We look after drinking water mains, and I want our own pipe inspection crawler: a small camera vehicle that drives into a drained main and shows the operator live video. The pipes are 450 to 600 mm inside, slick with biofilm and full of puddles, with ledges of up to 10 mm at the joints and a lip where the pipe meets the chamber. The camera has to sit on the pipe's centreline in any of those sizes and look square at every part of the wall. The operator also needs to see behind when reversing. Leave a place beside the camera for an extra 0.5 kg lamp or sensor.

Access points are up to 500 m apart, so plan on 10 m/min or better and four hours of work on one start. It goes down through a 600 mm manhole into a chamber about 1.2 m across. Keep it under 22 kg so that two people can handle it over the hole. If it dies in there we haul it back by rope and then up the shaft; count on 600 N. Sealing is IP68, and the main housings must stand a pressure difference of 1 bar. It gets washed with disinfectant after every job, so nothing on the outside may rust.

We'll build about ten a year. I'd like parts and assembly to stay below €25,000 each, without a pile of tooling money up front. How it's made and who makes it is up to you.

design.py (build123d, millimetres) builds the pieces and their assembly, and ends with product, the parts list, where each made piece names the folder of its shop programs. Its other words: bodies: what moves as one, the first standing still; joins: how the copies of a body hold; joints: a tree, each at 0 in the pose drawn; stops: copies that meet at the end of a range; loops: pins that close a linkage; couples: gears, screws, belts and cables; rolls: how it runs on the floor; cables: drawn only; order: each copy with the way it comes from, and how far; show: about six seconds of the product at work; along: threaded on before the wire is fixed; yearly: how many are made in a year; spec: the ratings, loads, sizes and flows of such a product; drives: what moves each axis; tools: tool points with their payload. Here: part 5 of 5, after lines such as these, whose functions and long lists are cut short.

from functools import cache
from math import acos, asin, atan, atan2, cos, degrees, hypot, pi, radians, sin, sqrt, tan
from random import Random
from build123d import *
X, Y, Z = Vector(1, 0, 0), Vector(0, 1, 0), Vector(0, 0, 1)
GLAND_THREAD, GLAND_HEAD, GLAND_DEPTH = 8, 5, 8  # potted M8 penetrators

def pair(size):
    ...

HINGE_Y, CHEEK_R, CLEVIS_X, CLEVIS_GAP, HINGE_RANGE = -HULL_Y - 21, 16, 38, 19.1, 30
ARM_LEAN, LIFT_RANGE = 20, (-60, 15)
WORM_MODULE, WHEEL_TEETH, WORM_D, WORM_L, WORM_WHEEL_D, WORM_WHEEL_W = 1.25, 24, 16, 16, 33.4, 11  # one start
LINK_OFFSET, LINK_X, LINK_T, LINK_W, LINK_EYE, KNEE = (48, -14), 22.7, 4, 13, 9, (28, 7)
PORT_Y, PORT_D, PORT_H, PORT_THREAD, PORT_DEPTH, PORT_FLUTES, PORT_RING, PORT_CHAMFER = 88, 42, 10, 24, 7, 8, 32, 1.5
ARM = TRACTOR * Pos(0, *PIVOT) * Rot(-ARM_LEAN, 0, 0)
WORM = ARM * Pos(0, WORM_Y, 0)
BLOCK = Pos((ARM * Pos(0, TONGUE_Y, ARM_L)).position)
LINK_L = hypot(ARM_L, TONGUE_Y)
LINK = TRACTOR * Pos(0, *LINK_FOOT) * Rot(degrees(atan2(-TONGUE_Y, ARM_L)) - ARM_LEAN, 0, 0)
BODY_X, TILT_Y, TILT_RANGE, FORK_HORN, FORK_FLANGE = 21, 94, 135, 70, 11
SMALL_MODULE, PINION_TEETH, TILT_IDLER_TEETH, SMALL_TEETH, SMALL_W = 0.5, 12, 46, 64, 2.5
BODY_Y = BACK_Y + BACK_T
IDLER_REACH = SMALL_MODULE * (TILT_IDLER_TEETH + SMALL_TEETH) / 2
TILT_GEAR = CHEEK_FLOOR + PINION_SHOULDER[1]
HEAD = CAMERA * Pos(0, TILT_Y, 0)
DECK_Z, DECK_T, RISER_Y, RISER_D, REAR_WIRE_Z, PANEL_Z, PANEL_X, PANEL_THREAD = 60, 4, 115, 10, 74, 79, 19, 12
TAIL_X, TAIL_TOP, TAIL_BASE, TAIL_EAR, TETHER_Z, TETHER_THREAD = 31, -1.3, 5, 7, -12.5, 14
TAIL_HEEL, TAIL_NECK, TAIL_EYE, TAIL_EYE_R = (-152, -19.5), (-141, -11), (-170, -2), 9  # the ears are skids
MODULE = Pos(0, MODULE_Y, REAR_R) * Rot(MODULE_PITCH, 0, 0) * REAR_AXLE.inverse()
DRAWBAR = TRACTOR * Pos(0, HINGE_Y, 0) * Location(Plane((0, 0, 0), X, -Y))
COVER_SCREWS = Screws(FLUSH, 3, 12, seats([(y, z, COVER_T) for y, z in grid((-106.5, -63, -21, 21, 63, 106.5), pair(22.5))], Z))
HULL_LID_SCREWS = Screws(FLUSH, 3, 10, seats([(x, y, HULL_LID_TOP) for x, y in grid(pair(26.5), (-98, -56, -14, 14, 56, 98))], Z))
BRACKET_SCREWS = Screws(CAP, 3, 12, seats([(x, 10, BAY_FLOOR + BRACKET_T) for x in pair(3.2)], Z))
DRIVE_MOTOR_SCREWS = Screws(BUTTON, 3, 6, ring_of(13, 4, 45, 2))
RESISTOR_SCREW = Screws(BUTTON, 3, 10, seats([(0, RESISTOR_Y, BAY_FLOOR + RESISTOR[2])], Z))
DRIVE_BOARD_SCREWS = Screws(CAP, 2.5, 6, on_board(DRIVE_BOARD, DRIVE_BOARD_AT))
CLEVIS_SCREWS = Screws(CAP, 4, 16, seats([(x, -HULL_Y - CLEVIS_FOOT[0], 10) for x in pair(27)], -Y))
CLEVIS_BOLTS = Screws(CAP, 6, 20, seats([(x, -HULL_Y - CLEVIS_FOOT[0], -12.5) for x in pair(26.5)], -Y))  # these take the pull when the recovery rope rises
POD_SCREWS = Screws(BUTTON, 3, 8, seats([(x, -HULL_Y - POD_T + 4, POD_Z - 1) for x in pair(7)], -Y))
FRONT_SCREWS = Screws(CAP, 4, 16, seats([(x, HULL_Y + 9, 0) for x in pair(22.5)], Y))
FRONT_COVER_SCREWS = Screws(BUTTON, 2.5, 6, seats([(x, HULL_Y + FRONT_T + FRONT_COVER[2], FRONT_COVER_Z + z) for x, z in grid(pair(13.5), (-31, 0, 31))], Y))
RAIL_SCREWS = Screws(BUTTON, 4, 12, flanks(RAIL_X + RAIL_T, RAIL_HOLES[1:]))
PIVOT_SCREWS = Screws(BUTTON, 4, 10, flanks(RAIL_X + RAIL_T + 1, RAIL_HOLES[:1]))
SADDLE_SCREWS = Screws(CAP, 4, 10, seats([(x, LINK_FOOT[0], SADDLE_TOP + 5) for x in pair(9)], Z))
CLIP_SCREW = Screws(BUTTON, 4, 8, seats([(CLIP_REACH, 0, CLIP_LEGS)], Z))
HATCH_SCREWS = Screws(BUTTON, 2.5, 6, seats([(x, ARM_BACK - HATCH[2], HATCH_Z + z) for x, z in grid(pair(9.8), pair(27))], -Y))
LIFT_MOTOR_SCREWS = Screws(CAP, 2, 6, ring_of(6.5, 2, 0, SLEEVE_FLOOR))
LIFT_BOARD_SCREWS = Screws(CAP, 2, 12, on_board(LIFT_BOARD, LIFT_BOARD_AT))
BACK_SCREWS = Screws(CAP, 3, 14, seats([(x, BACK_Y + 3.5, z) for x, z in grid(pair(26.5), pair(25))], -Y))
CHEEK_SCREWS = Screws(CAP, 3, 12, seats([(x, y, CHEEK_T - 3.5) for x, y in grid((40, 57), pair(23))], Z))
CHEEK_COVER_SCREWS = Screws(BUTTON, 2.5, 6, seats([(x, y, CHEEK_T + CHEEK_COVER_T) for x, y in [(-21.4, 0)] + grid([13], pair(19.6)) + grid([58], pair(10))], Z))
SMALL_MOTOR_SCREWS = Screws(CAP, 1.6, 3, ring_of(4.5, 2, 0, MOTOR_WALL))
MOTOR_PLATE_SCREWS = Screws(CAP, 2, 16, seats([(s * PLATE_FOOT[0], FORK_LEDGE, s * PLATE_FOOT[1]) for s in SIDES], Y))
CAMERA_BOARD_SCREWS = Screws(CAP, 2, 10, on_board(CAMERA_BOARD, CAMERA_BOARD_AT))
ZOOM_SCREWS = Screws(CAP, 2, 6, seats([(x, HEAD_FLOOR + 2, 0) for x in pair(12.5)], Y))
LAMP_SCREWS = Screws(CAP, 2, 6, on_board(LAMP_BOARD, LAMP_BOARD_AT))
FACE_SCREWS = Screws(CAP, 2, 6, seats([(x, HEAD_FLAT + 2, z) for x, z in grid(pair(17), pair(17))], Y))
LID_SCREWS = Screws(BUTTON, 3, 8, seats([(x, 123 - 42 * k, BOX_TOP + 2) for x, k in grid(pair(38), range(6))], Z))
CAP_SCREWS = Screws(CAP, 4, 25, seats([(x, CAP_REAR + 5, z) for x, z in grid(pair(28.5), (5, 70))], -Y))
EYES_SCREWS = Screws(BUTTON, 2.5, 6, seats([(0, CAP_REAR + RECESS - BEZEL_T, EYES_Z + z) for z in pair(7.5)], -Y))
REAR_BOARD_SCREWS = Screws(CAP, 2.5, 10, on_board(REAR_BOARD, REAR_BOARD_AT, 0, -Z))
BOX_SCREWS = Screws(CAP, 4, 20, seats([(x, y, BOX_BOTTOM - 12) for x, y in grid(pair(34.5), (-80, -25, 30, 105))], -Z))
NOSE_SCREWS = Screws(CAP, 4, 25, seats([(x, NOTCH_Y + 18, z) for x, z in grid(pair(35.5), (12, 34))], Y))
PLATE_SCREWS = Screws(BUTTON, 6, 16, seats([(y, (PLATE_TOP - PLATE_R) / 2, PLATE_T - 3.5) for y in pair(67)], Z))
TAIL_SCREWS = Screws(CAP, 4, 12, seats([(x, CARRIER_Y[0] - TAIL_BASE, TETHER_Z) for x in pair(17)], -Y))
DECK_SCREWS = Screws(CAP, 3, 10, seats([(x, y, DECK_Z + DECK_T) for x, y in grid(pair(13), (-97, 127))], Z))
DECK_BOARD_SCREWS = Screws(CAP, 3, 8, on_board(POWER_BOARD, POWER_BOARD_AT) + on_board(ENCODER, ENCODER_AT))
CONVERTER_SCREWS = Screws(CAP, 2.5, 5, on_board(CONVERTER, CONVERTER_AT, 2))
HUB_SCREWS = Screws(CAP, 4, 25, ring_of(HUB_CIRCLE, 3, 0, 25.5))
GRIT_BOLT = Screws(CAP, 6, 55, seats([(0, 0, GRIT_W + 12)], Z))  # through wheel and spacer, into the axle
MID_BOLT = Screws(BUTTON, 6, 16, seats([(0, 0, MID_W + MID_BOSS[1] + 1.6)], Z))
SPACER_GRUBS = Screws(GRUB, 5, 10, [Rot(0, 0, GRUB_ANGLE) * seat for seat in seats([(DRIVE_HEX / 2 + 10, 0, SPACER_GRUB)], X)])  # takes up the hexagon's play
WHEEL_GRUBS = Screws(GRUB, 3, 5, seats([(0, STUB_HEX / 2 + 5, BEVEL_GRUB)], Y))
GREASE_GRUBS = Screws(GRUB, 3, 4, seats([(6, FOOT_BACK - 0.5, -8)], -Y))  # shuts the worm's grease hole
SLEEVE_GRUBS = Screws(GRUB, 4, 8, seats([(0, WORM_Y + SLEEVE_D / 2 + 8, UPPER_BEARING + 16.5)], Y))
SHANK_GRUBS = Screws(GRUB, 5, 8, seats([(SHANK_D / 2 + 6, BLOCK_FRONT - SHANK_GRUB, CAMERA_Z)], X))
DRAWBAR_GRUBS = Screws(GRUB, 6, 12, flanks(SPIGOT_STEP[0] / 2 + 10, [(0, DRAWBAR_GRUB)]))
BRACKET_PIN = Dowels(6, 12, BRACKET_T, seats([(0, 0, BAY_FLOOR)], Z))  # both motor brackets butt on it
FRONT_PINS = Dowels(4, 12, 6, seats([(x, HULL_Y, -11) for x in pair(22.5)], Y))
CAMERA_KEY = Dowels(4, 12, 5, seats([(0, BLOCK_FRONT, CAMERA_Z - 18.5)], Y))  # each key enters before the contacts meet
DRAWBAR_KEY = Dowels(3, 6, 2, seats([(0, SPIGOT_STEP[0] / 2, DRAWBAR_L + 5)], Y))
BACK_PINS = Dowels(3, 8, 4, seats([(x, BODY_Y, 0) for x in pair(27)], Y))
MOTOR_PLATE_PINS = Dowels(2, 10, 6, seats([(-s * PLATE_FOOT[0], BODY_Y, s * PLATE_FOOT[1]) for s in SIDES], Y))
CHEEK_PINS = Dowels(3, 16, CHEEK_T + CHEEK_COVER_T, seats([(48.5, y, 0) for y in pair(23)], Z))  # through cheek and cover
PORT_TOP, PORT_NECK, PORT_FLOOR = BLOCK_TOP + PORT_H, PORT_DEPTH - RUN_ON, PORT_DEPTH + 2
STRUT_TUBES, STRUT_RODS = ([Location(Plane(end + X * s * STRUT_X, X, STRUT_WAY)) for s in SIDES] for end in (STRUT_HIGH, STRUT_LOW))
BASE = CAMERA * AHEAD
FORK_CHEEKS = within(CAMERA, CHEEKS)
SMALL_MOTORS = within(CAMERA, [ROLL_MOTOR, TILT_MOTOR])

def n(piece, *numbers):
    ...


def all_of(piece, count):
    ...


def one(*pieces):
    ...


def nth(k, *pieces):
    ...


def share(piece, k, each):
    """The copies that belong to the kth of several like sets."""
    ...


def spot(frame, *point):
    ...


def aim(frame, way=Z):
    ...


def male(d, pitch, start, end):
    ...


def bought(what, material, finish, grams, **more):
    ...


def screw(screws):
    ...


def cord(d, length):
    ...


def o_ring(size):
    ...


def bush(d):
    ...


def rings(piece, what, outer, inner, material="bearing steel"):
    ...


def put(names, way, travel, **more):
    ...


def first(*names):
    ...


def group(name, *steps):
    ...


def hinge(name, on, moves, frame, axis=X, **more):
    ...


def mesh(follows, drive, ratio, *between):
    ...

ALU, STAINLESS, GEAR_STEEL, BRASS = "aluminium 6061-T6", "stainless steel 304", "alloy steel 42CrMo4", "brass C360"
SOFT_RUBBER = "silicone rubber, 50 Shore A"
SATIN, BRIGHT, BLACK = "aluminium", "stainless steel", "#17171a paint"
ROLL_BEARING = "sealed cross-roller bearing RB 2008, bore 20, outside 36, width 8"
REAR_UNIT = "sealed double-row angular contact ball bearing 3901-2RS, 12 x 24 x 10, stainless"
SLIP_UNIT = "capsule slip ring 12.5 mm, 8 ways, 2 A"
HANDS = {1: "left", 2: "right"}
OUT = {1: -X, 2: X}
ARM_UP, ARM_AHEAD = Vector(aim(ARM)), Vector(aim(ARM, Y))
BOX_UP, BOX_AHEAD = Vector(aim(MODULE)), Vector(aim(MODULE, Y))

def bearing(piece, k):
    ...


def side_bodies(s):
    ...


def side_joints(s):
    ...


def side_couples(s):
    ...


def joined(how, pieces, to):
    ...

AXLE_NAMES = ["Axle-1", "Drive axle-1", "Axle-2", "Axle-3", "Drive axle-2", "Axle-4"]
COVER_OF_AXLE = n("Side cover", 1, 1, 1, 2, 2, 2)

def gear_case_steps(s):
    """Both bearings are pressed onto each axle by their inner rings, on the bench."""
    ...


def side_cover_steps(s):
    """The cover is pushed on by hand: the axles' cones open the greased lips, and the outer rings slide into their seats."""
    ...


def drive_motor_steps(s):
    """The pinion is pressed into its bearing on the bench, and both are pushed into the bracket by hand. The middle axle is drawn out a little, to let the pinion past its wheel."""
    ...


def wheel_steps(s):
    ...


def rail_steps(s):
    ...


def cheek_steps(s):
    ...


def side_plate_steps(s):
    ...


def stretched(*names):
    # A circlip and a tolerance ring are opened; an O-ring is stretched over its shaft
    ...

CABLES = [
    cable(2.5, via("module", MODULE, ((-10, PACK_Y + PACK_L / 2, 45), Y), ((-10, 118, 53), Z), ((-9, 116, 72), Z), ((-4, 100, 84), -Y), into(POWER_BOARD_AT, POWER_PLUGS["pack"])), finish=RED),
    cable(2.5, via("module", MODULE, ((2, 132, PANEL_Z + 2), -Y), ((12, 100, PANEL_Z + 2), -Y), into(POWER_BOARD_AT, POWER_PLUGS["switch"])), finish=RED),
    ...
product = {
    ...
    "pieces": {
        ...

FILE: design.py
        **rings("Lower worm bearing", "angular contact ball bearing 706 AC, 6 x 17 x 6", 4, 2.5), **rings("Upper worm bearing", "angular contact ball bearing 71800 AC, 10 x 19 x 5", 3, 2),
        **rings("Tilt bearing", "ball bearing 6701, 12 x 18 x 4", 2, 1), **rings("Rear bearing", REAR_UNIT, 9, 9, "stainless steel 420"), **rings("Roll bearing", ROLL_BEARING, 23.6, 16.4),
        **rings("Camera pinion bearing", "ball bearing MR85, 5 x 8 x 2", 0.2, 0.1),
        "Tilt encoder": bought("absolute magnetic angle encoder module 12 mm, 12 bit, I2C, 3.3 V", "FR4", "green plastic", 0.5), "Tilt magnet": bought("diametric magnet 6 x 1.5", "neodymium", "nickel", 0.3),
        "Brake resistor": bought("thick-film power resistor 6.8 ohm 100 W, TO-247, insulated base", "ceramic", "black plastic", 6),
        "Cable clip": bought("nylon P-clip for 5 mm cable, 10 wide, M4", "PA6", "black plastic", 0.6, flexible=True),
        "Slip ring": bought(SLIP_UNIT, "PBT-GF30", "black plastic", 6), "Slip ring rotor": bought(SLIP_UNIT, "PBT-GF30", "black plastic", 1),
        "Axle seal": bought("rotary pressure shaft seal 15 x 24 x 4, 10 bar, nbr", "rubber", "black rubber", 3),
        "Axle wiper": bought("rotary pressure shaft seal 15 x 21 x 4, stainless spring, 5 bar, nbr", "rubber", "black rubber", 1.6),
        "Rear wiper": bought("rotary shaft seal 15 x 21 x 3, springless dirt lip, nbr", "rubber", "black rubber", 1.2),
        "Idler bush": bush(8), "Link bush": bush(8), "Hub bush": bush(10), "Tongue bush": bush(6),
        "Hinge bush": bought("flanged plain bush 8 x 10 x 5.5, flange 15, bronze-backed composite", "bronze", "bronze", 2),
        "Idler pin": {"bought": "ISO2338 8x14"}, "Block pin": bought("dowel pin with internal thread ISO 8733 6 x 18", STAINLESS, BRIGHT, 3.4), "Tilt idler pin": {"bought": "ISO2338 3x8"}, "Tilt stop pin": {"bought": "ISO2338 3x6", "material": STAINLESS},
        **{name: {"bought": dowels.bought, "material": STAINLESS} for name, dowels in {
            "Bracket pin": BRACKET_PIN, "Front plate pin": FRONT_PINS, "Camera key": CAMERA_KEY, "Drawbar key": DRAWBAR_KEY, "Back plate pin": BACK_PINS, "Motor plate pin": MOTOR_PLATE_PINS, "Cheek pin": CHEEK_PINS}.items()},
        "Tolerance ring": bought("tolerance ring 12 x 18, slips at 11 N m", "stainless spring steel 301", BRIGHT, 1), "Clutch ring": bought("tolerance ring 10 x 4, slips at 1 N m", "stainless spring steel 301", BRIGHT, 0.2),
        "Link pin": bought("low-head shoulder screw 8 x 6, M5", STAINLESS, BRIGHT, 6, threads=male(5, 0.8, 0, 7)),
        "Strut pin": bought("shoulder screw 4 x 8, M3", STAINLESS, BRIGHT, 2, threads=male(3, 0.5, 0, 4)),
        "Strut spacer": bought("spacer sleeve 4.1 x 7 x 3.4", STAINLESS, BRIGHT, 0.7), "Deck insert": {"bought": "INSERT M3x4"},
        "Roll shim": bought("ground washer 10.5 x 25 x 1.5", "steel", "steel", 4.8), **{name: bought("external circlip DIN 471 10 x 1", "spring steel", "blackened steel", 0.4, flexible=True) for name in ("Roll circlip", "Tilt circlip")},
        "Middle washer": {"bought": "ISO7089 M6", "material": STAINLESS}, "Pivot washer": bought("large washer ISO 7093 M4", STAINLESS, BRIGHT, 0.8),
        "Lock washer": bought("wedge-locking washer pair M6, 6.5 x 10.8 x 2.2", "stainless steel 316", BRIGHT, 0.9),
        "Lift board spacer": bought("spacer sleeve 2.2 x 4 x 8", "PA6", "white plastic", 0.1), "Camera board spacer": bought("spacer sleeve 2.2 x 4 x 5", "PA6", "white plastic", 0.1),
        "Deck spacer": bought("spacer sleeve 3.2 x 6 x 3", "PA6", "white plastic", 0.1), "Rear board spacer": bought("spacer sleeve 2.7 x 5 x 4", "aluminium", SATIN, 0.2),
        "Hull seal": cord(2, 550), "Side seal": cord(2, 540), "Nose seal": cord(2, 75), "Port seal": cord(2, 100), "Carrier seal": cord(2, 550), "Lid seal": cord(2, 605),
        "Front cover seal": cord(1, 147), "Arm cover seal": cord(1, 124), "Fork seal": cord(1, 161), "Cheek seal": cord(1, 59), "Cheek cover seal": cord(1, 181), "Face seal": cord(1, 124), "Cap seal": cord(2, 243),
        "Pivot seal": o_ring("7.5x1.5"), "Shank seal": o_ring("21.5x1.5"), "Spindle seal": o_ring("20.5x1.5"), "Trunnion seal": o_ring("9.5x1.5"), "Drawbar seal": o_ring("19.5x1.5"), "Hub seal": o_ring("31.5x1.5"), "Light seal": o_ring("13x1.5"),
        "Window seal": {"bought": "ORING 16x1.5", "material": SOFT_RUBBER}, "Gauge seal": bought("O-ring cord 1.5 mm, spliced to 52 mm", SOFT_RUBBER, "black rubber", 0.1),
        "Wire seal": bought("sealing sleeve for a 1.2 mm cable in a 4 mm hole", "rubber EPDM", "black rubber", 0.1), "Cable seal": bought("sealing sleeve for a 2.8 mm cable in a 6 mm hole", "rubber EPDM", "black rubber", 0.1),
        "Cheek grommet": bought("cable grommet for a 4.1 mm hole", "rubber EPDM", "black rubber", 0.1), "Trunnion grommet": bought("cable grommet for a 5 mm hole", "rubber EPDM", "black rubber", 0.1),
        "Penetrator": bought("potted cable penetrator M8 with O-ring, for 5 mm cable", STAINLESS, BRIGHT, 4, threads=male(GLAND_THREAD, 1.25, 0, 6)),
        "Fill valve": bought("tank valve M8 with sealing ring and cap", "brass", "brass", 7, threads=male(GLAND_THREAD, 1.25, 0, 4)),
        **{name: bought("flush fill valve M8 with sealing ring", STAINLESS, BRIGHT, 3, threads=male(GLAND_THREAD, 1.25, 0, 4)) for name in ("Camera valve", "Arm valve")},
        "Relief valve": bought("pressure relief valve M8 with sealing ring, opens at 0.8 bar", STAINLESS, BRIGHT, 6, threads=male(GLAND_THREAD, 1.25, 0, 4)),
        "Socket insert": bought("keyed eight-way socket insert 16 mm, 3 A", "PBT-GF30", "black plastic", 3), "Plug insert": bought("keyed eight-way pin insert 16 mm, 3 A", "PBT-GF30", "black plastic", 3),
        "Drawbar socket": bought("keyed ten-way socket insert 14 mm, 7 A", "PBT-GF30", "black plastic", 2.5), "Drawbar plug": bought("keyed ten-way pin insert 14 mm, 7 A", "PBT-GF30", "black plastic", 2.5),
        "Tether socket": bought("sealed optical fibre socket M14 with cap", STAINLESS, BLACK, 35, threads=male(TETHER_THREAD, 1, 0, 8)),
        "Charge socket": bought("sealed charge socket M12, 30 V 4 A, with cap", "brass", "nickel", 14, threads=male(PANEL_THREAD, 1, 0, 8)),
        "Main switch": bought("sealed latching push switch M12, 36 V 10 A", STAINLESS, BRIGHT, 14, threads=male(PANEL_THREAD, 1, 0, 8)),
        "Battery": bought("LiFePO4 battery pack 19.2 V 7.6 Ah, 6S2P 26650, with protection and thermistor", "PVC", "#2a55a8 plastic", 1080),
        "Video encoder": bought("four-channel IP video encoder module with differential inputs and serial port, 12 V 3 W", "FR4", "green plastic", 35), "Fibre converter": bought("fibre media converter module 12 V 2 W", "aluminium", SATIN, 45),
        "Zoom block": bought("zoom camera block 12 V 2 W", "PC", "black plastic", 32),
        "Reversing camera": bought("sealed camera capsule 16 mm, 9 to 30 V, 0.5 W", STAINLESS, BLACK, 6), "Reversing lamp": bought("sealed LED lamp capsule 16 mm, 9 to 30 V, 1 W", STAINLESS, "white plastic", 6),
        "Rear camera": bought("camera module 14 mm, 12 V 0.5 W", "PC", "black plastic", 3),
        "Front window": bought("sapphire window 15 x 2", "glass", "clear", 1.4), "Lamp window": bought("sapphire window 19 x 7.5 x 2", "glass", "clear", 1), "Rear window": bought("glass window 19 x 2", "glass", "clear", 1.4),
        "Clevis screw": {**screw(CLEVIS_SCREWS), "material": "stainless steel 316"},  # class A4-80
        "Clevis bolt": {**screw(CLEVIS_BOLTS), "material": "stainless steel 316"},  # class A4-80
        **{name: screw(screws) for name, screws in {
            "Hull lid screw": HULL_LID_SCREWS, "Side screw": COVER_SCREWS, "Bevel wheel screw": WHEEL_GRUBS, "Resistor screw": RESISTOR_SCREW, "Clip screw": CLIP_SCREW, "Drive motor screw": DRIVE_MOTOR_SCREWS,
            "Bracket screw": BRACKET_SCREWS, "Drive board screw": DRIVE_BOARD_SCREWS, "Pod screw": POD_SCREWS, "Spacer screw": SPACER_GRUBS, "Wheel bolt": GRIT_BOLT,
            "Middle bolt": MID_BOLT, "Hub screw": HUB_SCREWS, "Rail screw": RAIL_SCREWS, "Pivot screw": PIVOT_SCREWS, "Front plate screw": FRONT_SCREWS, "Front cover screw": FRONT_COVER_SCREWS,
            "Saddle screw": SADDLE_SCREWS, "Grease screw": GREASE_GRUBS, "Sleeve screw": SLEEVE_GRUBS, "Lift motor screw": LIFT_MOTOR_SCREWS, "Lift board screw": LIFT_BOARD_SCREWS,
            "Arm cover screw": HATCH_SCREWS, "Camera lock screw": SHANK_GRUBS, "Back plate screw": BACK_SCREWS, "Motor plate screw": MOTOR_PLATE_SCREWS, "Camera motor screw": SMALL_MOTOR_SCREWS,
            "Camera board screw": CAMERA_BOARD_SCREWS, "Cheek screw": CHEEK_SCREWS, "Cheek cover screw": CHEEK_COVER_SCREWS, "Zoom screw": ZOOM_SCREWS, "Lamp board screw": LAMP_SCREWS,
            "Face screw": FACE_SCREWS, "Drawbar screw": DRAWBAR_GRUBS, "Converter screw": CONVERTER_SCREWS, "Tail screw": TAIL_SCREWS, "Side plate screw": PLATE_SCREWS, "Box screw": BOX_SCREWS,
            "Nose block screw": NOSE_SCREWS, "Deck screw": DECK_SCREWS, "Deck board screw": DECK_BOARD_SCREWS, "Lid screw": LID_SCREWS, "Cap screw": CAP_SCREWS, "Bezel screw": EYES_SCREWS,
            "Rear board screw": REAR_BOARD_SCREWS}.items()},
    },
    "bodies": {
        "tractor": one("Hull"),
        **side_bodies(1), **side_bodies(2),
        "arm": one("Arm", "Arm plug", "Lower worm bearing outer", "Upper worm bearing outer", "Motor sleeve", "Sleeve screw", "Grease screw", "Lift motor", "Lift board", "Arm cover", "Arm cover seal", "Cable seal", "Arm valve")
        + n("Penetrator", 3) + nth(2, "Cable clip", "Clip screw") + all_of("Arm cover screw", 4)
        + [name for piece in ("Arm hub", "Hub bush", "Hub seal", "Tongue bush", "Lift motor screw", "Lift board spacer", "Lift board screw", "Strut spacer", "Strut pin") for name in all_of(piece, 2)],
        "worm": one("Worm", "Lift motor shaft", "Lower worm bearing inner", "Upper worm bearing inner"),
        "head block": one("Head block", "Port cap", "Port seal", "Camera lock screw", "Camera key", "Camera base", "Shank seal", "Spindle seal", "Roll bearing inner", "Roll shim", "Clutch ring", "Camera gear", "Roll circlip", "Slip ring")
        + nth(2, "Cable seal", "Plug insert") + n("Socket insert", 2, 3) + all_of("Block pin", 2) + all_of("Link pin", 2),
        "fork": one("Fork body", "Back plate", "Fork seal", "Roll bearing outer", "Slip ring rotor", "Bearing retainer", "Motor plate", "Camera board", "Tilt idler pin", "Tilt stop pin", "Tilt magnet", "Cheek grommet", "Camera valve")
        + all_of("Camera pinion bearing outer", 4) + all_of("Cheek pin", 4) + all_of("Back plate screw", 4) + all_of("Camera motor screw", 4) + all_of("Cheek screw", 8) + all_of("Cheek cover screw", 10)
        + [name for piece in ("Back plate pin", "Motor plate pin", "Motor plate screw", "Camera motor", "Camera board spacer", "Camera board screw", "Cheek", "Cheek seal", "Cheek cover", "Cheek cover seal", "Tilt bearing outer") for name in all_of(piece, 2)],
        "roll pinion": nth(1, "Camera motor shaft", "Camera pinion") + share("Camera pinion bearing inner", 1, 2),
        "tilt pinion": nth(2, "Camera motor shaft", "Camera pinion") + share("Camera pinion bearing inner", 2, 2),
        "tilt idler": one("Tilt idler"),
        "camera head": one("Camera head", "Trunnion grommet", "Cable spool", "Tilt encoder", "Zoom block", "Lamp board", "Face plate", "Front window", "Light seal", "Face seal", "Tilt circlip") + nth(2, "Camera gear", "Clutch ring") + all_of("Face screw", 4) + all_of("Lamp board screw", 4)
        + [name for piece in ("Trunnion seal", "Tilt bearing inner", "Zoom screw", "Lamp window") for name in all_of(piece, 2)],
        "module": one("Box", "Drawbar", "Drawbar seal", "Drawbar plug", "Drawbar socket", "Drawbar key", "Carrier", "Carrier seal", "Fibre converter", "Tether socket", "Tail fork", "Nose block", "Charge socket", "Main switch", "Battery", "Deck", "Power board", "Video encoder",
                      "Box lid", "Lid seal", "Rear cap", "Cap seal", "Rear camera", "Camera bezel", "Gauge strip", "Gauge seal", "Gauge bezel", "Rear board", "Relief valve") + n("Fill valve", 2)
        + [name for piece in ("Hinge bush", "Drawbar screw", "Converter screw", "Tail screw", "Side plate", "Rear bearing outer", "Bearing cap", "Rear wiper", "Battery pad", "Rear window", "Window seal") for name in all_of(piece, 2)]
        + [name for piece in ("Side plate screw", "Nose block screw", "Deck screw", "Cap screw", "Bezel screw", "Rear board spacer", "Rear board screw") for name in all_of(piece, 4)]
        + all_of("Box screw", 8) + all_of("Deck insert", 8) + all_of("Deck spacer", 8) + all_of("Deck board screw", 8) + all_of("Lid screw", 12),
    },
    "joins": [
        *joined("press", all_of("Idler pin", 4) + all_of("Wire seal", 2) + all_of("Front plate pin", 2) + one("Bracket pin"), one("Hull")),
        *joined("press", all_of("Hull bearing inner", 6), AXLE_NAMES),  # the outer rings of both bearings are push fits, shut in between the shoulders of hull and cover
        *joined("press", all_of("Rear bearing outer", 2), all_of("Side plate", 2)),
        *joined("press", all_of("Axle bearing inner", 6) + all_of("Rear bearing inner", 2), AXLE_NAMES + all_of("Rear axle", 2)),
        *joined("press", all_of("Axle seal", 6) + all_of("Axle wiper", 6) + all_of("Rear wiper", 2), COVER_OF_AXLE * 2 + all_of("Side plate", 2)),
        *joined("press", all_of("Pinion bearing inner", 2), all_of("Bevel pinion", 2)),
        *joined("glue", all_of("Pinion bearing outer", 2) + one("Lower worm bearing outer"), all_of("Motor bracket", 2) + one("Arm plug")),  # retaining compound; a shoulder bears the thrust
        *joined("glue", all_of("Bearing cap", 2) + all_of("Seal sleeve", 2), all_of("Side plate", 2) + all_of("Rear axle", 2)),  # retaining compound, which also seals
        *joined("glue", all_of("Axle gear", 6), AXLE_NAMES),  # retaining compound; the hexagon carries the torque
        *joined("press", all_of("Idler bush", 4) + all_of("Link bush", 4), all_of("Idler", 4) + n("Link", 1, 1, 2, 2)),
        *joined("braze", all_of("Outer grit", 4) + all_of("Inner grit", 4), all_of("Grit wheel", 4) * 2),
        *joined("glue", n("Battery pad", 1, 1, 2), one("Box", "Battery", "Deck")),  # adhesive foam; the lower pad sticks on both sides
        *joined("overmould", all_of("Middle tyre", 2) + all_of("Rear tyre", 2), all_of("Middle hub", 2) + all_of("Rear hub", 2)),
        *joined("glue", all_of("Socket insert", 3) + all_of("Plug insert", 2), one("Hull", "Head block", "Head block", "Front plate", "Camera base")),  # potted
        *joined("glue", one("Reversing camera", "Reversing lamp"), one("Rear view pod")),
        *joined("press", all_of("Arm hub", 2) + all_of("Tongue bush", 2) + one("Cable seal"), one("Arm")),
        *joined("press", all_of("Hub bush", 2), all_of("Arm hub", 2)),
        *joined("press", one("Upper worm bearing outer", "Lower worm bearing inner"), one("Motor sleeve", "Worm")),  # the upper journal is a push fit, which the plug's preload holds on its shoulder
        *joined("press", one("Pivot shaft", "Worm wheel"), one("Tolerance ring")),
        *joined("glue", one("Arm plug", "Sleeve screw", "Grease screw"), one("Arm")),  # thread sealant
        *joined("press", all_of("Block pin", 2) + n("Cable seal", 2) + one("Camera key"), one("Head block")),
        *joined("press", all_of("Back plate pin", 2) + all_of("Motor plate pin", 2), one("Back plate")),
        *joined("press", all_of("Cheek pin", 4), one("Fork body")),
        *joined("press", all_of("Clutch ring", 2) * 2, one("Camera base", "Camera head") + all_of("Camera gear", 2)),
        *joined("press", one("Roll bearing outer", "Roll bearing inner", "Tilt idler pin", "Tilt stop pin"), one("Back plate", "Camera base", "Cheek", "Cheek")),
        *joined("glue", one("Slip ring", "Slip ring rotor", "Front window") + all_of("Lamp window", 2), one("Camera base", "Motor plate") + n("Face plate", 1, 1, 1)),
        *joined("glue", all_of("Bevel pinion", 2), all_of("Drive motor shaft", 2)),  # retaining compound; the flat carries the torque
        *joined("glue", all_of("Camera pinion bearing outer", 4), one("Bearing retainer", "Motor plate", "Cheek", "Cheek cover")),  # retaining compound; the pinions' journals are push fits
        *joined("glue", one("Cable spool", "Tilt encoder", "Tilt magnet"), one("Camera head", "Cable spool") + n("Cheek cover", 2)),
        *joined("press", all_of("Tilt bearing outer", 2) + one("Cheek grommet"), n("Cheek", 1, 2, 2)),
        *joined("press", all_of("Tilt bearing inner", 2) + one("Trunnion grommet"), one("Camera head")),
        *joined("press", all_of("Hinge bush", 2) + one("Drawbar key"), one("Drawbar")),
        *joined("glue", one("Drawbar plug", "Drawbar socket"), one("Drawbar", "Carrier")),  # potted
        *joined("press", all_of("Deck insert", 8), one("Deck")),  # knurled, and melted in with a hot tip
        # Thread locker, medium grade. Every other screw gets the weak grade, which a hand's key undoes and which is not listed
        *joined("glue", all_of("Bevel wheel screw", 2), all_of("Bevel wheel", 2)),
        *joined("glue", all_of("Hinge pin", 2) + all_of("Link pin", 2) + all_of("Strut pin", 4), n("Clevis", 1, 1) + n("Head block", 1, 1) + n("Arm", 1, 1) + all_of("Rail", 2)),
        *joined("glue", one("Rear camera"), one("Rear cap")),
    ],
    "joints": [
        hinge("lift", "tractor", "arm", ARM, range=list(LIFT_RANGE)),
        hinge("lift worm", "arm", "worm", WORM, ARM_UP),
        hinge("level", "arm", "head block", BLOCK),
        hinge("camera roll", "head block", "fork", BASE * Pos(0, 0, BODY_Y), Y),
        hinge("roll motor", "fork", "roll pinion", SMALL_MOTORS[0], Y),
        hinge("tilt", "fork", "camera head", HEAD, range=list(pair(TILT_RANGE))),
        hinge("tilt idler", "fork", "tilt idler", FORK_CHEEKS[0] * Pos(IDLER_REACH, 0, TILT_GEAR)),
        hinge("tilt motor", "fork", "tilt pinion", SMALL_MOTORS[1]),
        hinge("coupling", "tractor", "module", DRAWBAR, range=list(pair(HINGE_RANGE)), holds_by="load", lifted=True),  # free: it follows the pipe, and swings right through on the rope in a manhole
        *side_joints(1), *side_joints(2),
    ],
    "stops": [{"joint": "coupling", "at": end, "between": ["Drawbar-1", "Clevis-1"]} for end in pair(HINGE_RANGE)],
    "loops": [loop for s, hand in HANDS.items() for loop in (
        {"between": [f"{hand} link", "head block"], "at": spot(LINK * Pos(OUT[s] * LINK_X), 0, 0, LINK_L), "axis": list(X)},
        {"between": [f"{hand} spring rod", "tractor"], "at": spot(STRUT_RODS[s - 1]), "axis": list(X)})],
    "couples": [
        *side_couples(1), *side_couples(2),
        mesh("lift worm", "lift", -WHEEL_TEETH, "Worm-1", "Worm wheel-1"),
        mesh("roll motor", "camera roll", SMALL_TEETH / PINION_TEETH, "Camera pinion-1", "Camera gear-1"),
        mesh("tilt idler", "tilt", -SMALL_TEETH / TILT_IDLER_TEETH, "Tilt idler-1", "Camera gear-2"),
        mesh("tilt motor", "tilt idler", -TILT_IDLER_TEETH / PINION_TEETH, "Camera pinion-2", "Tilt idler-1"),
    ],
    "drives": [
        *[{"joint": f"{hand} drive", "by": nth(s, "Drive motor", "Drive motor shaft"), "rated": 4.5, "peak": 6, "speed": 180} for s, hand in HANDS.items()],
        {"joint": "lift", "by": one("Lift motor", "Lift motor shaft"), "rated": 6, "peak": 10, "speed": 8},
        {"joint": "camera roll", "by": nth(1, "Camera motor", "Camera motor shaft"), "rated": 0.5, "peak": 0.75, "speed": 60},  # the current limit (0.15 N m at the motor) sets the peaks of roll and tilt; a knock slips a tolerance ring at 0.23 N m at most
        {"joint": "tilt", "by": nth(2, "Camera motor", "Camera motor shaft"), "rated": 0.45, "peak": 0.7, "speed": 60},
    ],
    "tools": [{"on": "Head block-1", "at": spot(BLOCK, 0, PORT_Y, PORT_TOP), "payload_kg": 0.5}],
    "rolls": {"along": list(Y), "wheels": [wheel for s, hand in HANDS.items() for wheel in (
        [f"{hand} drive", f"Outer grit-{2 * s - 1}"], [f"{hand} front axle", f"Outer grit-{2 * s}"], [f"{hand} module wheel", f"Rear tyre-{s}"])]},
    "cables": CABLES,
    "order": [
        first("Hull-1"),
        put("Brake resistor-1", Z, 60), put("Resistor screw-1", Z, 65),
        *gear_case_steps(1), *gear_case_steps(2), put("Bracket pin-1", Z, 70), *drive_motor_steps(1), *drive_motor_steps(2), *side_cover_steps(1), *side_cover_steps(2),
        put("Socket insert-1", Y, 10), put("Penetrator-1", -Y, 10), put(all_of("Wire seal", 2), -Y, 10),
        put("Drive board-1", Z, 20), put(all_of("Drive board screw", 8), Z, 20),
        put("Clevis-1", -Y, 10), put(all_of("Clevis screw", 2) + all_of("Clevis bolt", 2), -Y, 50),
        group("pod", first("Rear view pod-1"), put(one("Reversing camera", "Reversing lamp"), -Y, 12)), put("@pod", -Y, 45), put(all_of("Pod screw", 2), -Y, 15),
        put("Hull seal-1", Z, 10), put("Hull lid-1", Z, 10), put(all_of("Hull lid screw", 12), Z, 15), put("Fill valve-1", Z, 10),
        group("front plate", first("Front plate-1"), put("Plug insert-1", -Y, 25), put("Penetrator-2", -Y, 10), put("Nose seal-1", -Y, 20), put("Front cover seal-1", Y, 5), put("Front cover-1", Y, 5), put(all_of("Front cover screw", 6), Y, 10)),

        put(all_of("Front plate pin", 2), Y, 10), put("@front plate", Y, 25), put(all_of("Front plate screw", 2), Y, 25), put("Cable clip-1", Z, 10), put("Clip screw-1", Z, 15),
        group("links", first("Link shaft-1"), *[step for s in HANDS for step in (group(f"link {s}", first(f"Link-{s}"), put(share("Link bush", s, 2), -OUT[s], 8)), put(f"@link {s}", OUT[s], 10))]),
        put("@links", Z, 15), put(all_of("Saddle screw", 2), Z, 20),
        group(
            "arm", first("Arm-1"),
            group("cartridge", first("Motor sleeve-1"), put(one("Lift motor", "Lift motor shaft"), ARM_UP, 15), put(all_of("Lift motor screw", 2), -ARM_UP, 25), put(bearing("Upper worm bearing", 1), -ARM_UP, 10)),
            put("@cartridge", -ARM_UP, 120), put("Sleeve screw-1", ARM_AHEAD, 12),
            group("worm", first("Worm-1"), put(bearing("Lower worm bearing", 1), -ARM_UP, 10)), put("@worm", -ARM_UP, 50),  # the bearing is pressed on by its inner ring, on the bench
            group("pivot", first("Pivot shaft-1"), *stretched("Tolerance ring-1"), put("Worm wheel-1", -X, 50), *stretched(*all_of("Pivot seal", 2))),
            put("@pivot", X, 55, aside={name: list(ARM_UP * -25) for name in one("Worm") + bearing("Lower worm bearing", 1)}),  # the worm is drawn back to let the throated wheel in, and turns the wheel as it is pushed home
            *[step for s in HANDS for step in (group(f"hub {s}", first(f"Arm hub-{s}"), put(f"Hub bush-{s}", OUT[s], 10), *stretched(f"Hub seal-{s}")), put(f"@hub {s}", OUT[s], 25), put(f"Tongue bush-{s}", OUT[s], 15))],
            put("Arm plug-1", -ARM_UP, 12), put("Grease screw-1", -ARM_AHEAD, 8),
            put("Penetrator-3", ARM_AHEAD, 10), put("Cable clip-2", ARM_AHEAD, 10), put("Clip screw-2", ARM_AHEAD, 15), put("Arm valve-1", X, 8), put("Cable seal-1", ARM_UP, 30),
            group("head block", first("Head block-1"), put("Cable seal-2", Y, 133), put("Socket insert-2", Y, 40), put("Socket insert-3", Z, 20), put("Port seal-1", Z, 5), put("Port cap-1", Z, 10), put("Camera key-1", Y, 10)),
            put("@head block", Z, 30), put("Block pin-1", -X, 22), put("Block pin-2", X, 22),
            # The leads are threaded through with bare contacts, get their plug housings in the open hatch, and are plugged in before it is shut
            put(all_of("Lift board spacer", 2), -ARM_AHEAD, 35), put("Lift board-1", -ARM_AHEAD, 35), put(all_of("Lift board screw", 2), -ARM_AHEAD, 40),
            put("Arm cover seal-1", -ARM_AHEAD, 5), put("Arm cover-1", -ARM_AHEAD, 5), put(all_of("Arm cover screw", 4), -ARM_AHEAD, 10)),
        put("@arm", -Y, 60),
        *rail_steps(1), *rail_steps(2),
        group(
            "camera", first("Fork body-1"), put("Camera valve-1", -Z, 8),
            group("head", first("Camera head-1"), put("Trunnion grommet-1", X, 16), put("Zoom block-1", Y, 45), put(all_of("Zoom screw", 2), Y, 50), put("Lamp board-1", Y, 12), put(all_of("Lamp board screw", 4), Y, 15),
                  put(one("Light seal", "Face seal"), Y, 5), group("face", first("Face plate-1"), put(one("Front window") + all_of("Lamp window", 2), Y, 5)), put("@face", Y, 5), put(all_of("Face screw", 4), Y, 12),
                  *stretched(*all_of("Trunnion seal", 2))),
            put("@head", Y, 20), *cheek_steps(1), *cheek_steps(2),
            group("roll unit", first("Camera base-1"), *stretched("Shank seal-1", "Spindle seal-1"), put(one("Slip ring", "Slip ring rotor"), -Y, 60), put("Plug insert-2", -Y, 10),
                  group("back plate", first("Back plate-1"), put(bearing("Roll bearing", 1), Y, 12), put(all_of("Back plate pin", 2) + all_of("Motor plate pin", 2), Y, 8), put("Fork seal-1", Y, 5)), put("@back plate", Y, 25),
                  group("retainer", first("Bearing retainer-1"), put(bearing("Camera pinion bearing", 1), Y, 5)), put("@retainer", Y, 15),
                  put("Roll shim-1", Y, 12), *stretched("Clutch ring-1"), put("Camera gear-1", Y, 12), *stretched("Roll circlip-1"),
                  group("roll drive", first("Motor plate-1"), put(nth(1, "Camera motor", "Camera motor shaft"), Y, 12), put(n("Camera motor screw", 1, 2), -Y, 15), put(bearing("Camera pinion bearing", 2), -Y, 12), put("Camera pinion-1", -Y, 12)),
                  put("@roll drive", Y, 15), put(all_of("Motor plate screw", 2), Y, 20), put(all_of("Camera board spacer", 2), Y, 8), put("Camera board-1", Y, 35), put(all_of("Camera board screw", 2), Y, 15)),
            # The board's sockets lie open on the roll unit; the leads of head and tilt motor reach out of the fork, and are plugged in before it is shut
            put("@roll unit", -Y, 50), put(all_of("Back plate screw", 4), -Y, 50)),
        put("@camera", Y, 40), put("Camera lock screw-1", X, 12),
        group("drawbar", first("Drawbar-1"), put("Hinge bush-1", -X, 10), put("Hinge bush-2", X, 10), put("Drawbar plug-1", -Y, 10), put("Drawbar key-1", aim(DRAWBAR, Y), 8), *stretched("Drawbar seal-1")),
        put("@drawbar", -Y, 40), put("Hinge pin-1", -X, 30), put("Hinge pin-2", X, 30),
        group(
            "module", first("Carrier-1"), put("Drawbar socket-1", Y, 55),
            put("Fibre converter-1", BOX_UP, 35), put(all_of("Converter screw", 2), BOX_UP, 35), put("Tether socket-1", -BOX_AHEAD, 20), put("Carrier seal-1", BOX_UP, 5),
            put("Box-1", BOX_UP, 10), put(all_of("Box screw", 8), -BOX_UP, 45), put("Nose block-1", BOX_AHEAD, 30), put(all_of("Nose block screw", 4), BOX_AHEAD, 35),
            put("Battery pad-1", BOX_UP, 95), put("Battery-1", BOX_UP, 95),
            group("deck", first("Deck-1"), put(all_of("Deck insert", 8), BOX_UP, 6), put("Battery pad-2", -BOX_UP, 5), put(all_of("Deck spacer", 8), BOX_UP, 5), put(one("Power board", "Video encoder"), BOX_UP, 5), put(all_of("Deck board screw", 8), BOX_UP, 20)),
            put("@deck", BOX_UP, 40), put(all_of("Deck screw", 4), BOX_UP, 40),
            put(one("Charge socket", "Main switch", "Relief valve") + n("Fill valve", 2), BOX_AHEAD, 22),
            group("cap", first("Rear cap-1"), put("Rear camera-1", -BOX_AHEAD, 15), put(all_of("Window seal", 2) + one("Gauge seal"), -BOX_AHEAD, 10), put(all_of("Rear window", 2) + one("Gauge strip"), -BOX_AHEAD, 10),
                  put(one("Camera bezel", "Gauge bezel"), -BOX_AHEAD, 8), put(all_of("Bezel screw", 4), -BOX_AHEAD, 12),
                  put(all_of("Rear board spacer", 4), BOX_AHEAD, 15), put("Rear board-1", BOX_AHEAD, 12), put(all_of("Rear board screw", 4), BOX_AHEAD, 20), put("Cap seal-1", BOX_AHEAD, 5)),
            put("@cap", -BOX_AHEAD, 10), put(all_of("Cap screw", 4), -BOX_AHEAD, 35), put("Tail fork-1", -BOX_AHEAD, 30), put(all_of("Tail screw", 2), -BOX_AHEAD, 40),
            put("Lid seal-1", BOX_UP, 10), put("Box lid-1", BOX_UP, 10), put(all_of("Lid screw", 12), BOX_UP, 15),
            *side_plate_steps(1), *side_plate_steps(2)),
        put("@module", -Y, 55), put("Drawbar screw-1", -X, 40), put("Drawbar screw-2", X, 40),
        *wheel_steps(1), *wheel_steps(2),
    ],
    "show": [
        {"move": {"lift": -60}, "seconds": 1.3},
        {"move": {"roll": 300}, "seconds": 1.5},
        {"move": {"lift": 0}, "seconds": 1.3},
        {"light": True, "move": {"tilt": 90}, "seconds": 0.8},
        {"move": {"camera roll": 360}, "seconds": 1.6},
        {"move": {"tilt": 0}, "seconds": 0.6},
    ],
    "spec": {
        "grams": 20000, "volts": 19.2, "ip": 68, "run_hours": 4,
        "loads": [{"on": "Tail fork-1", "newtons": 600, "way": list(-Y), "at": spot(MODULE, 0, *TAIL_EYE)}, {"in": "Box-1", "bar": 1}, {"in": "Hull-1", "bar": 1}],
    },
}
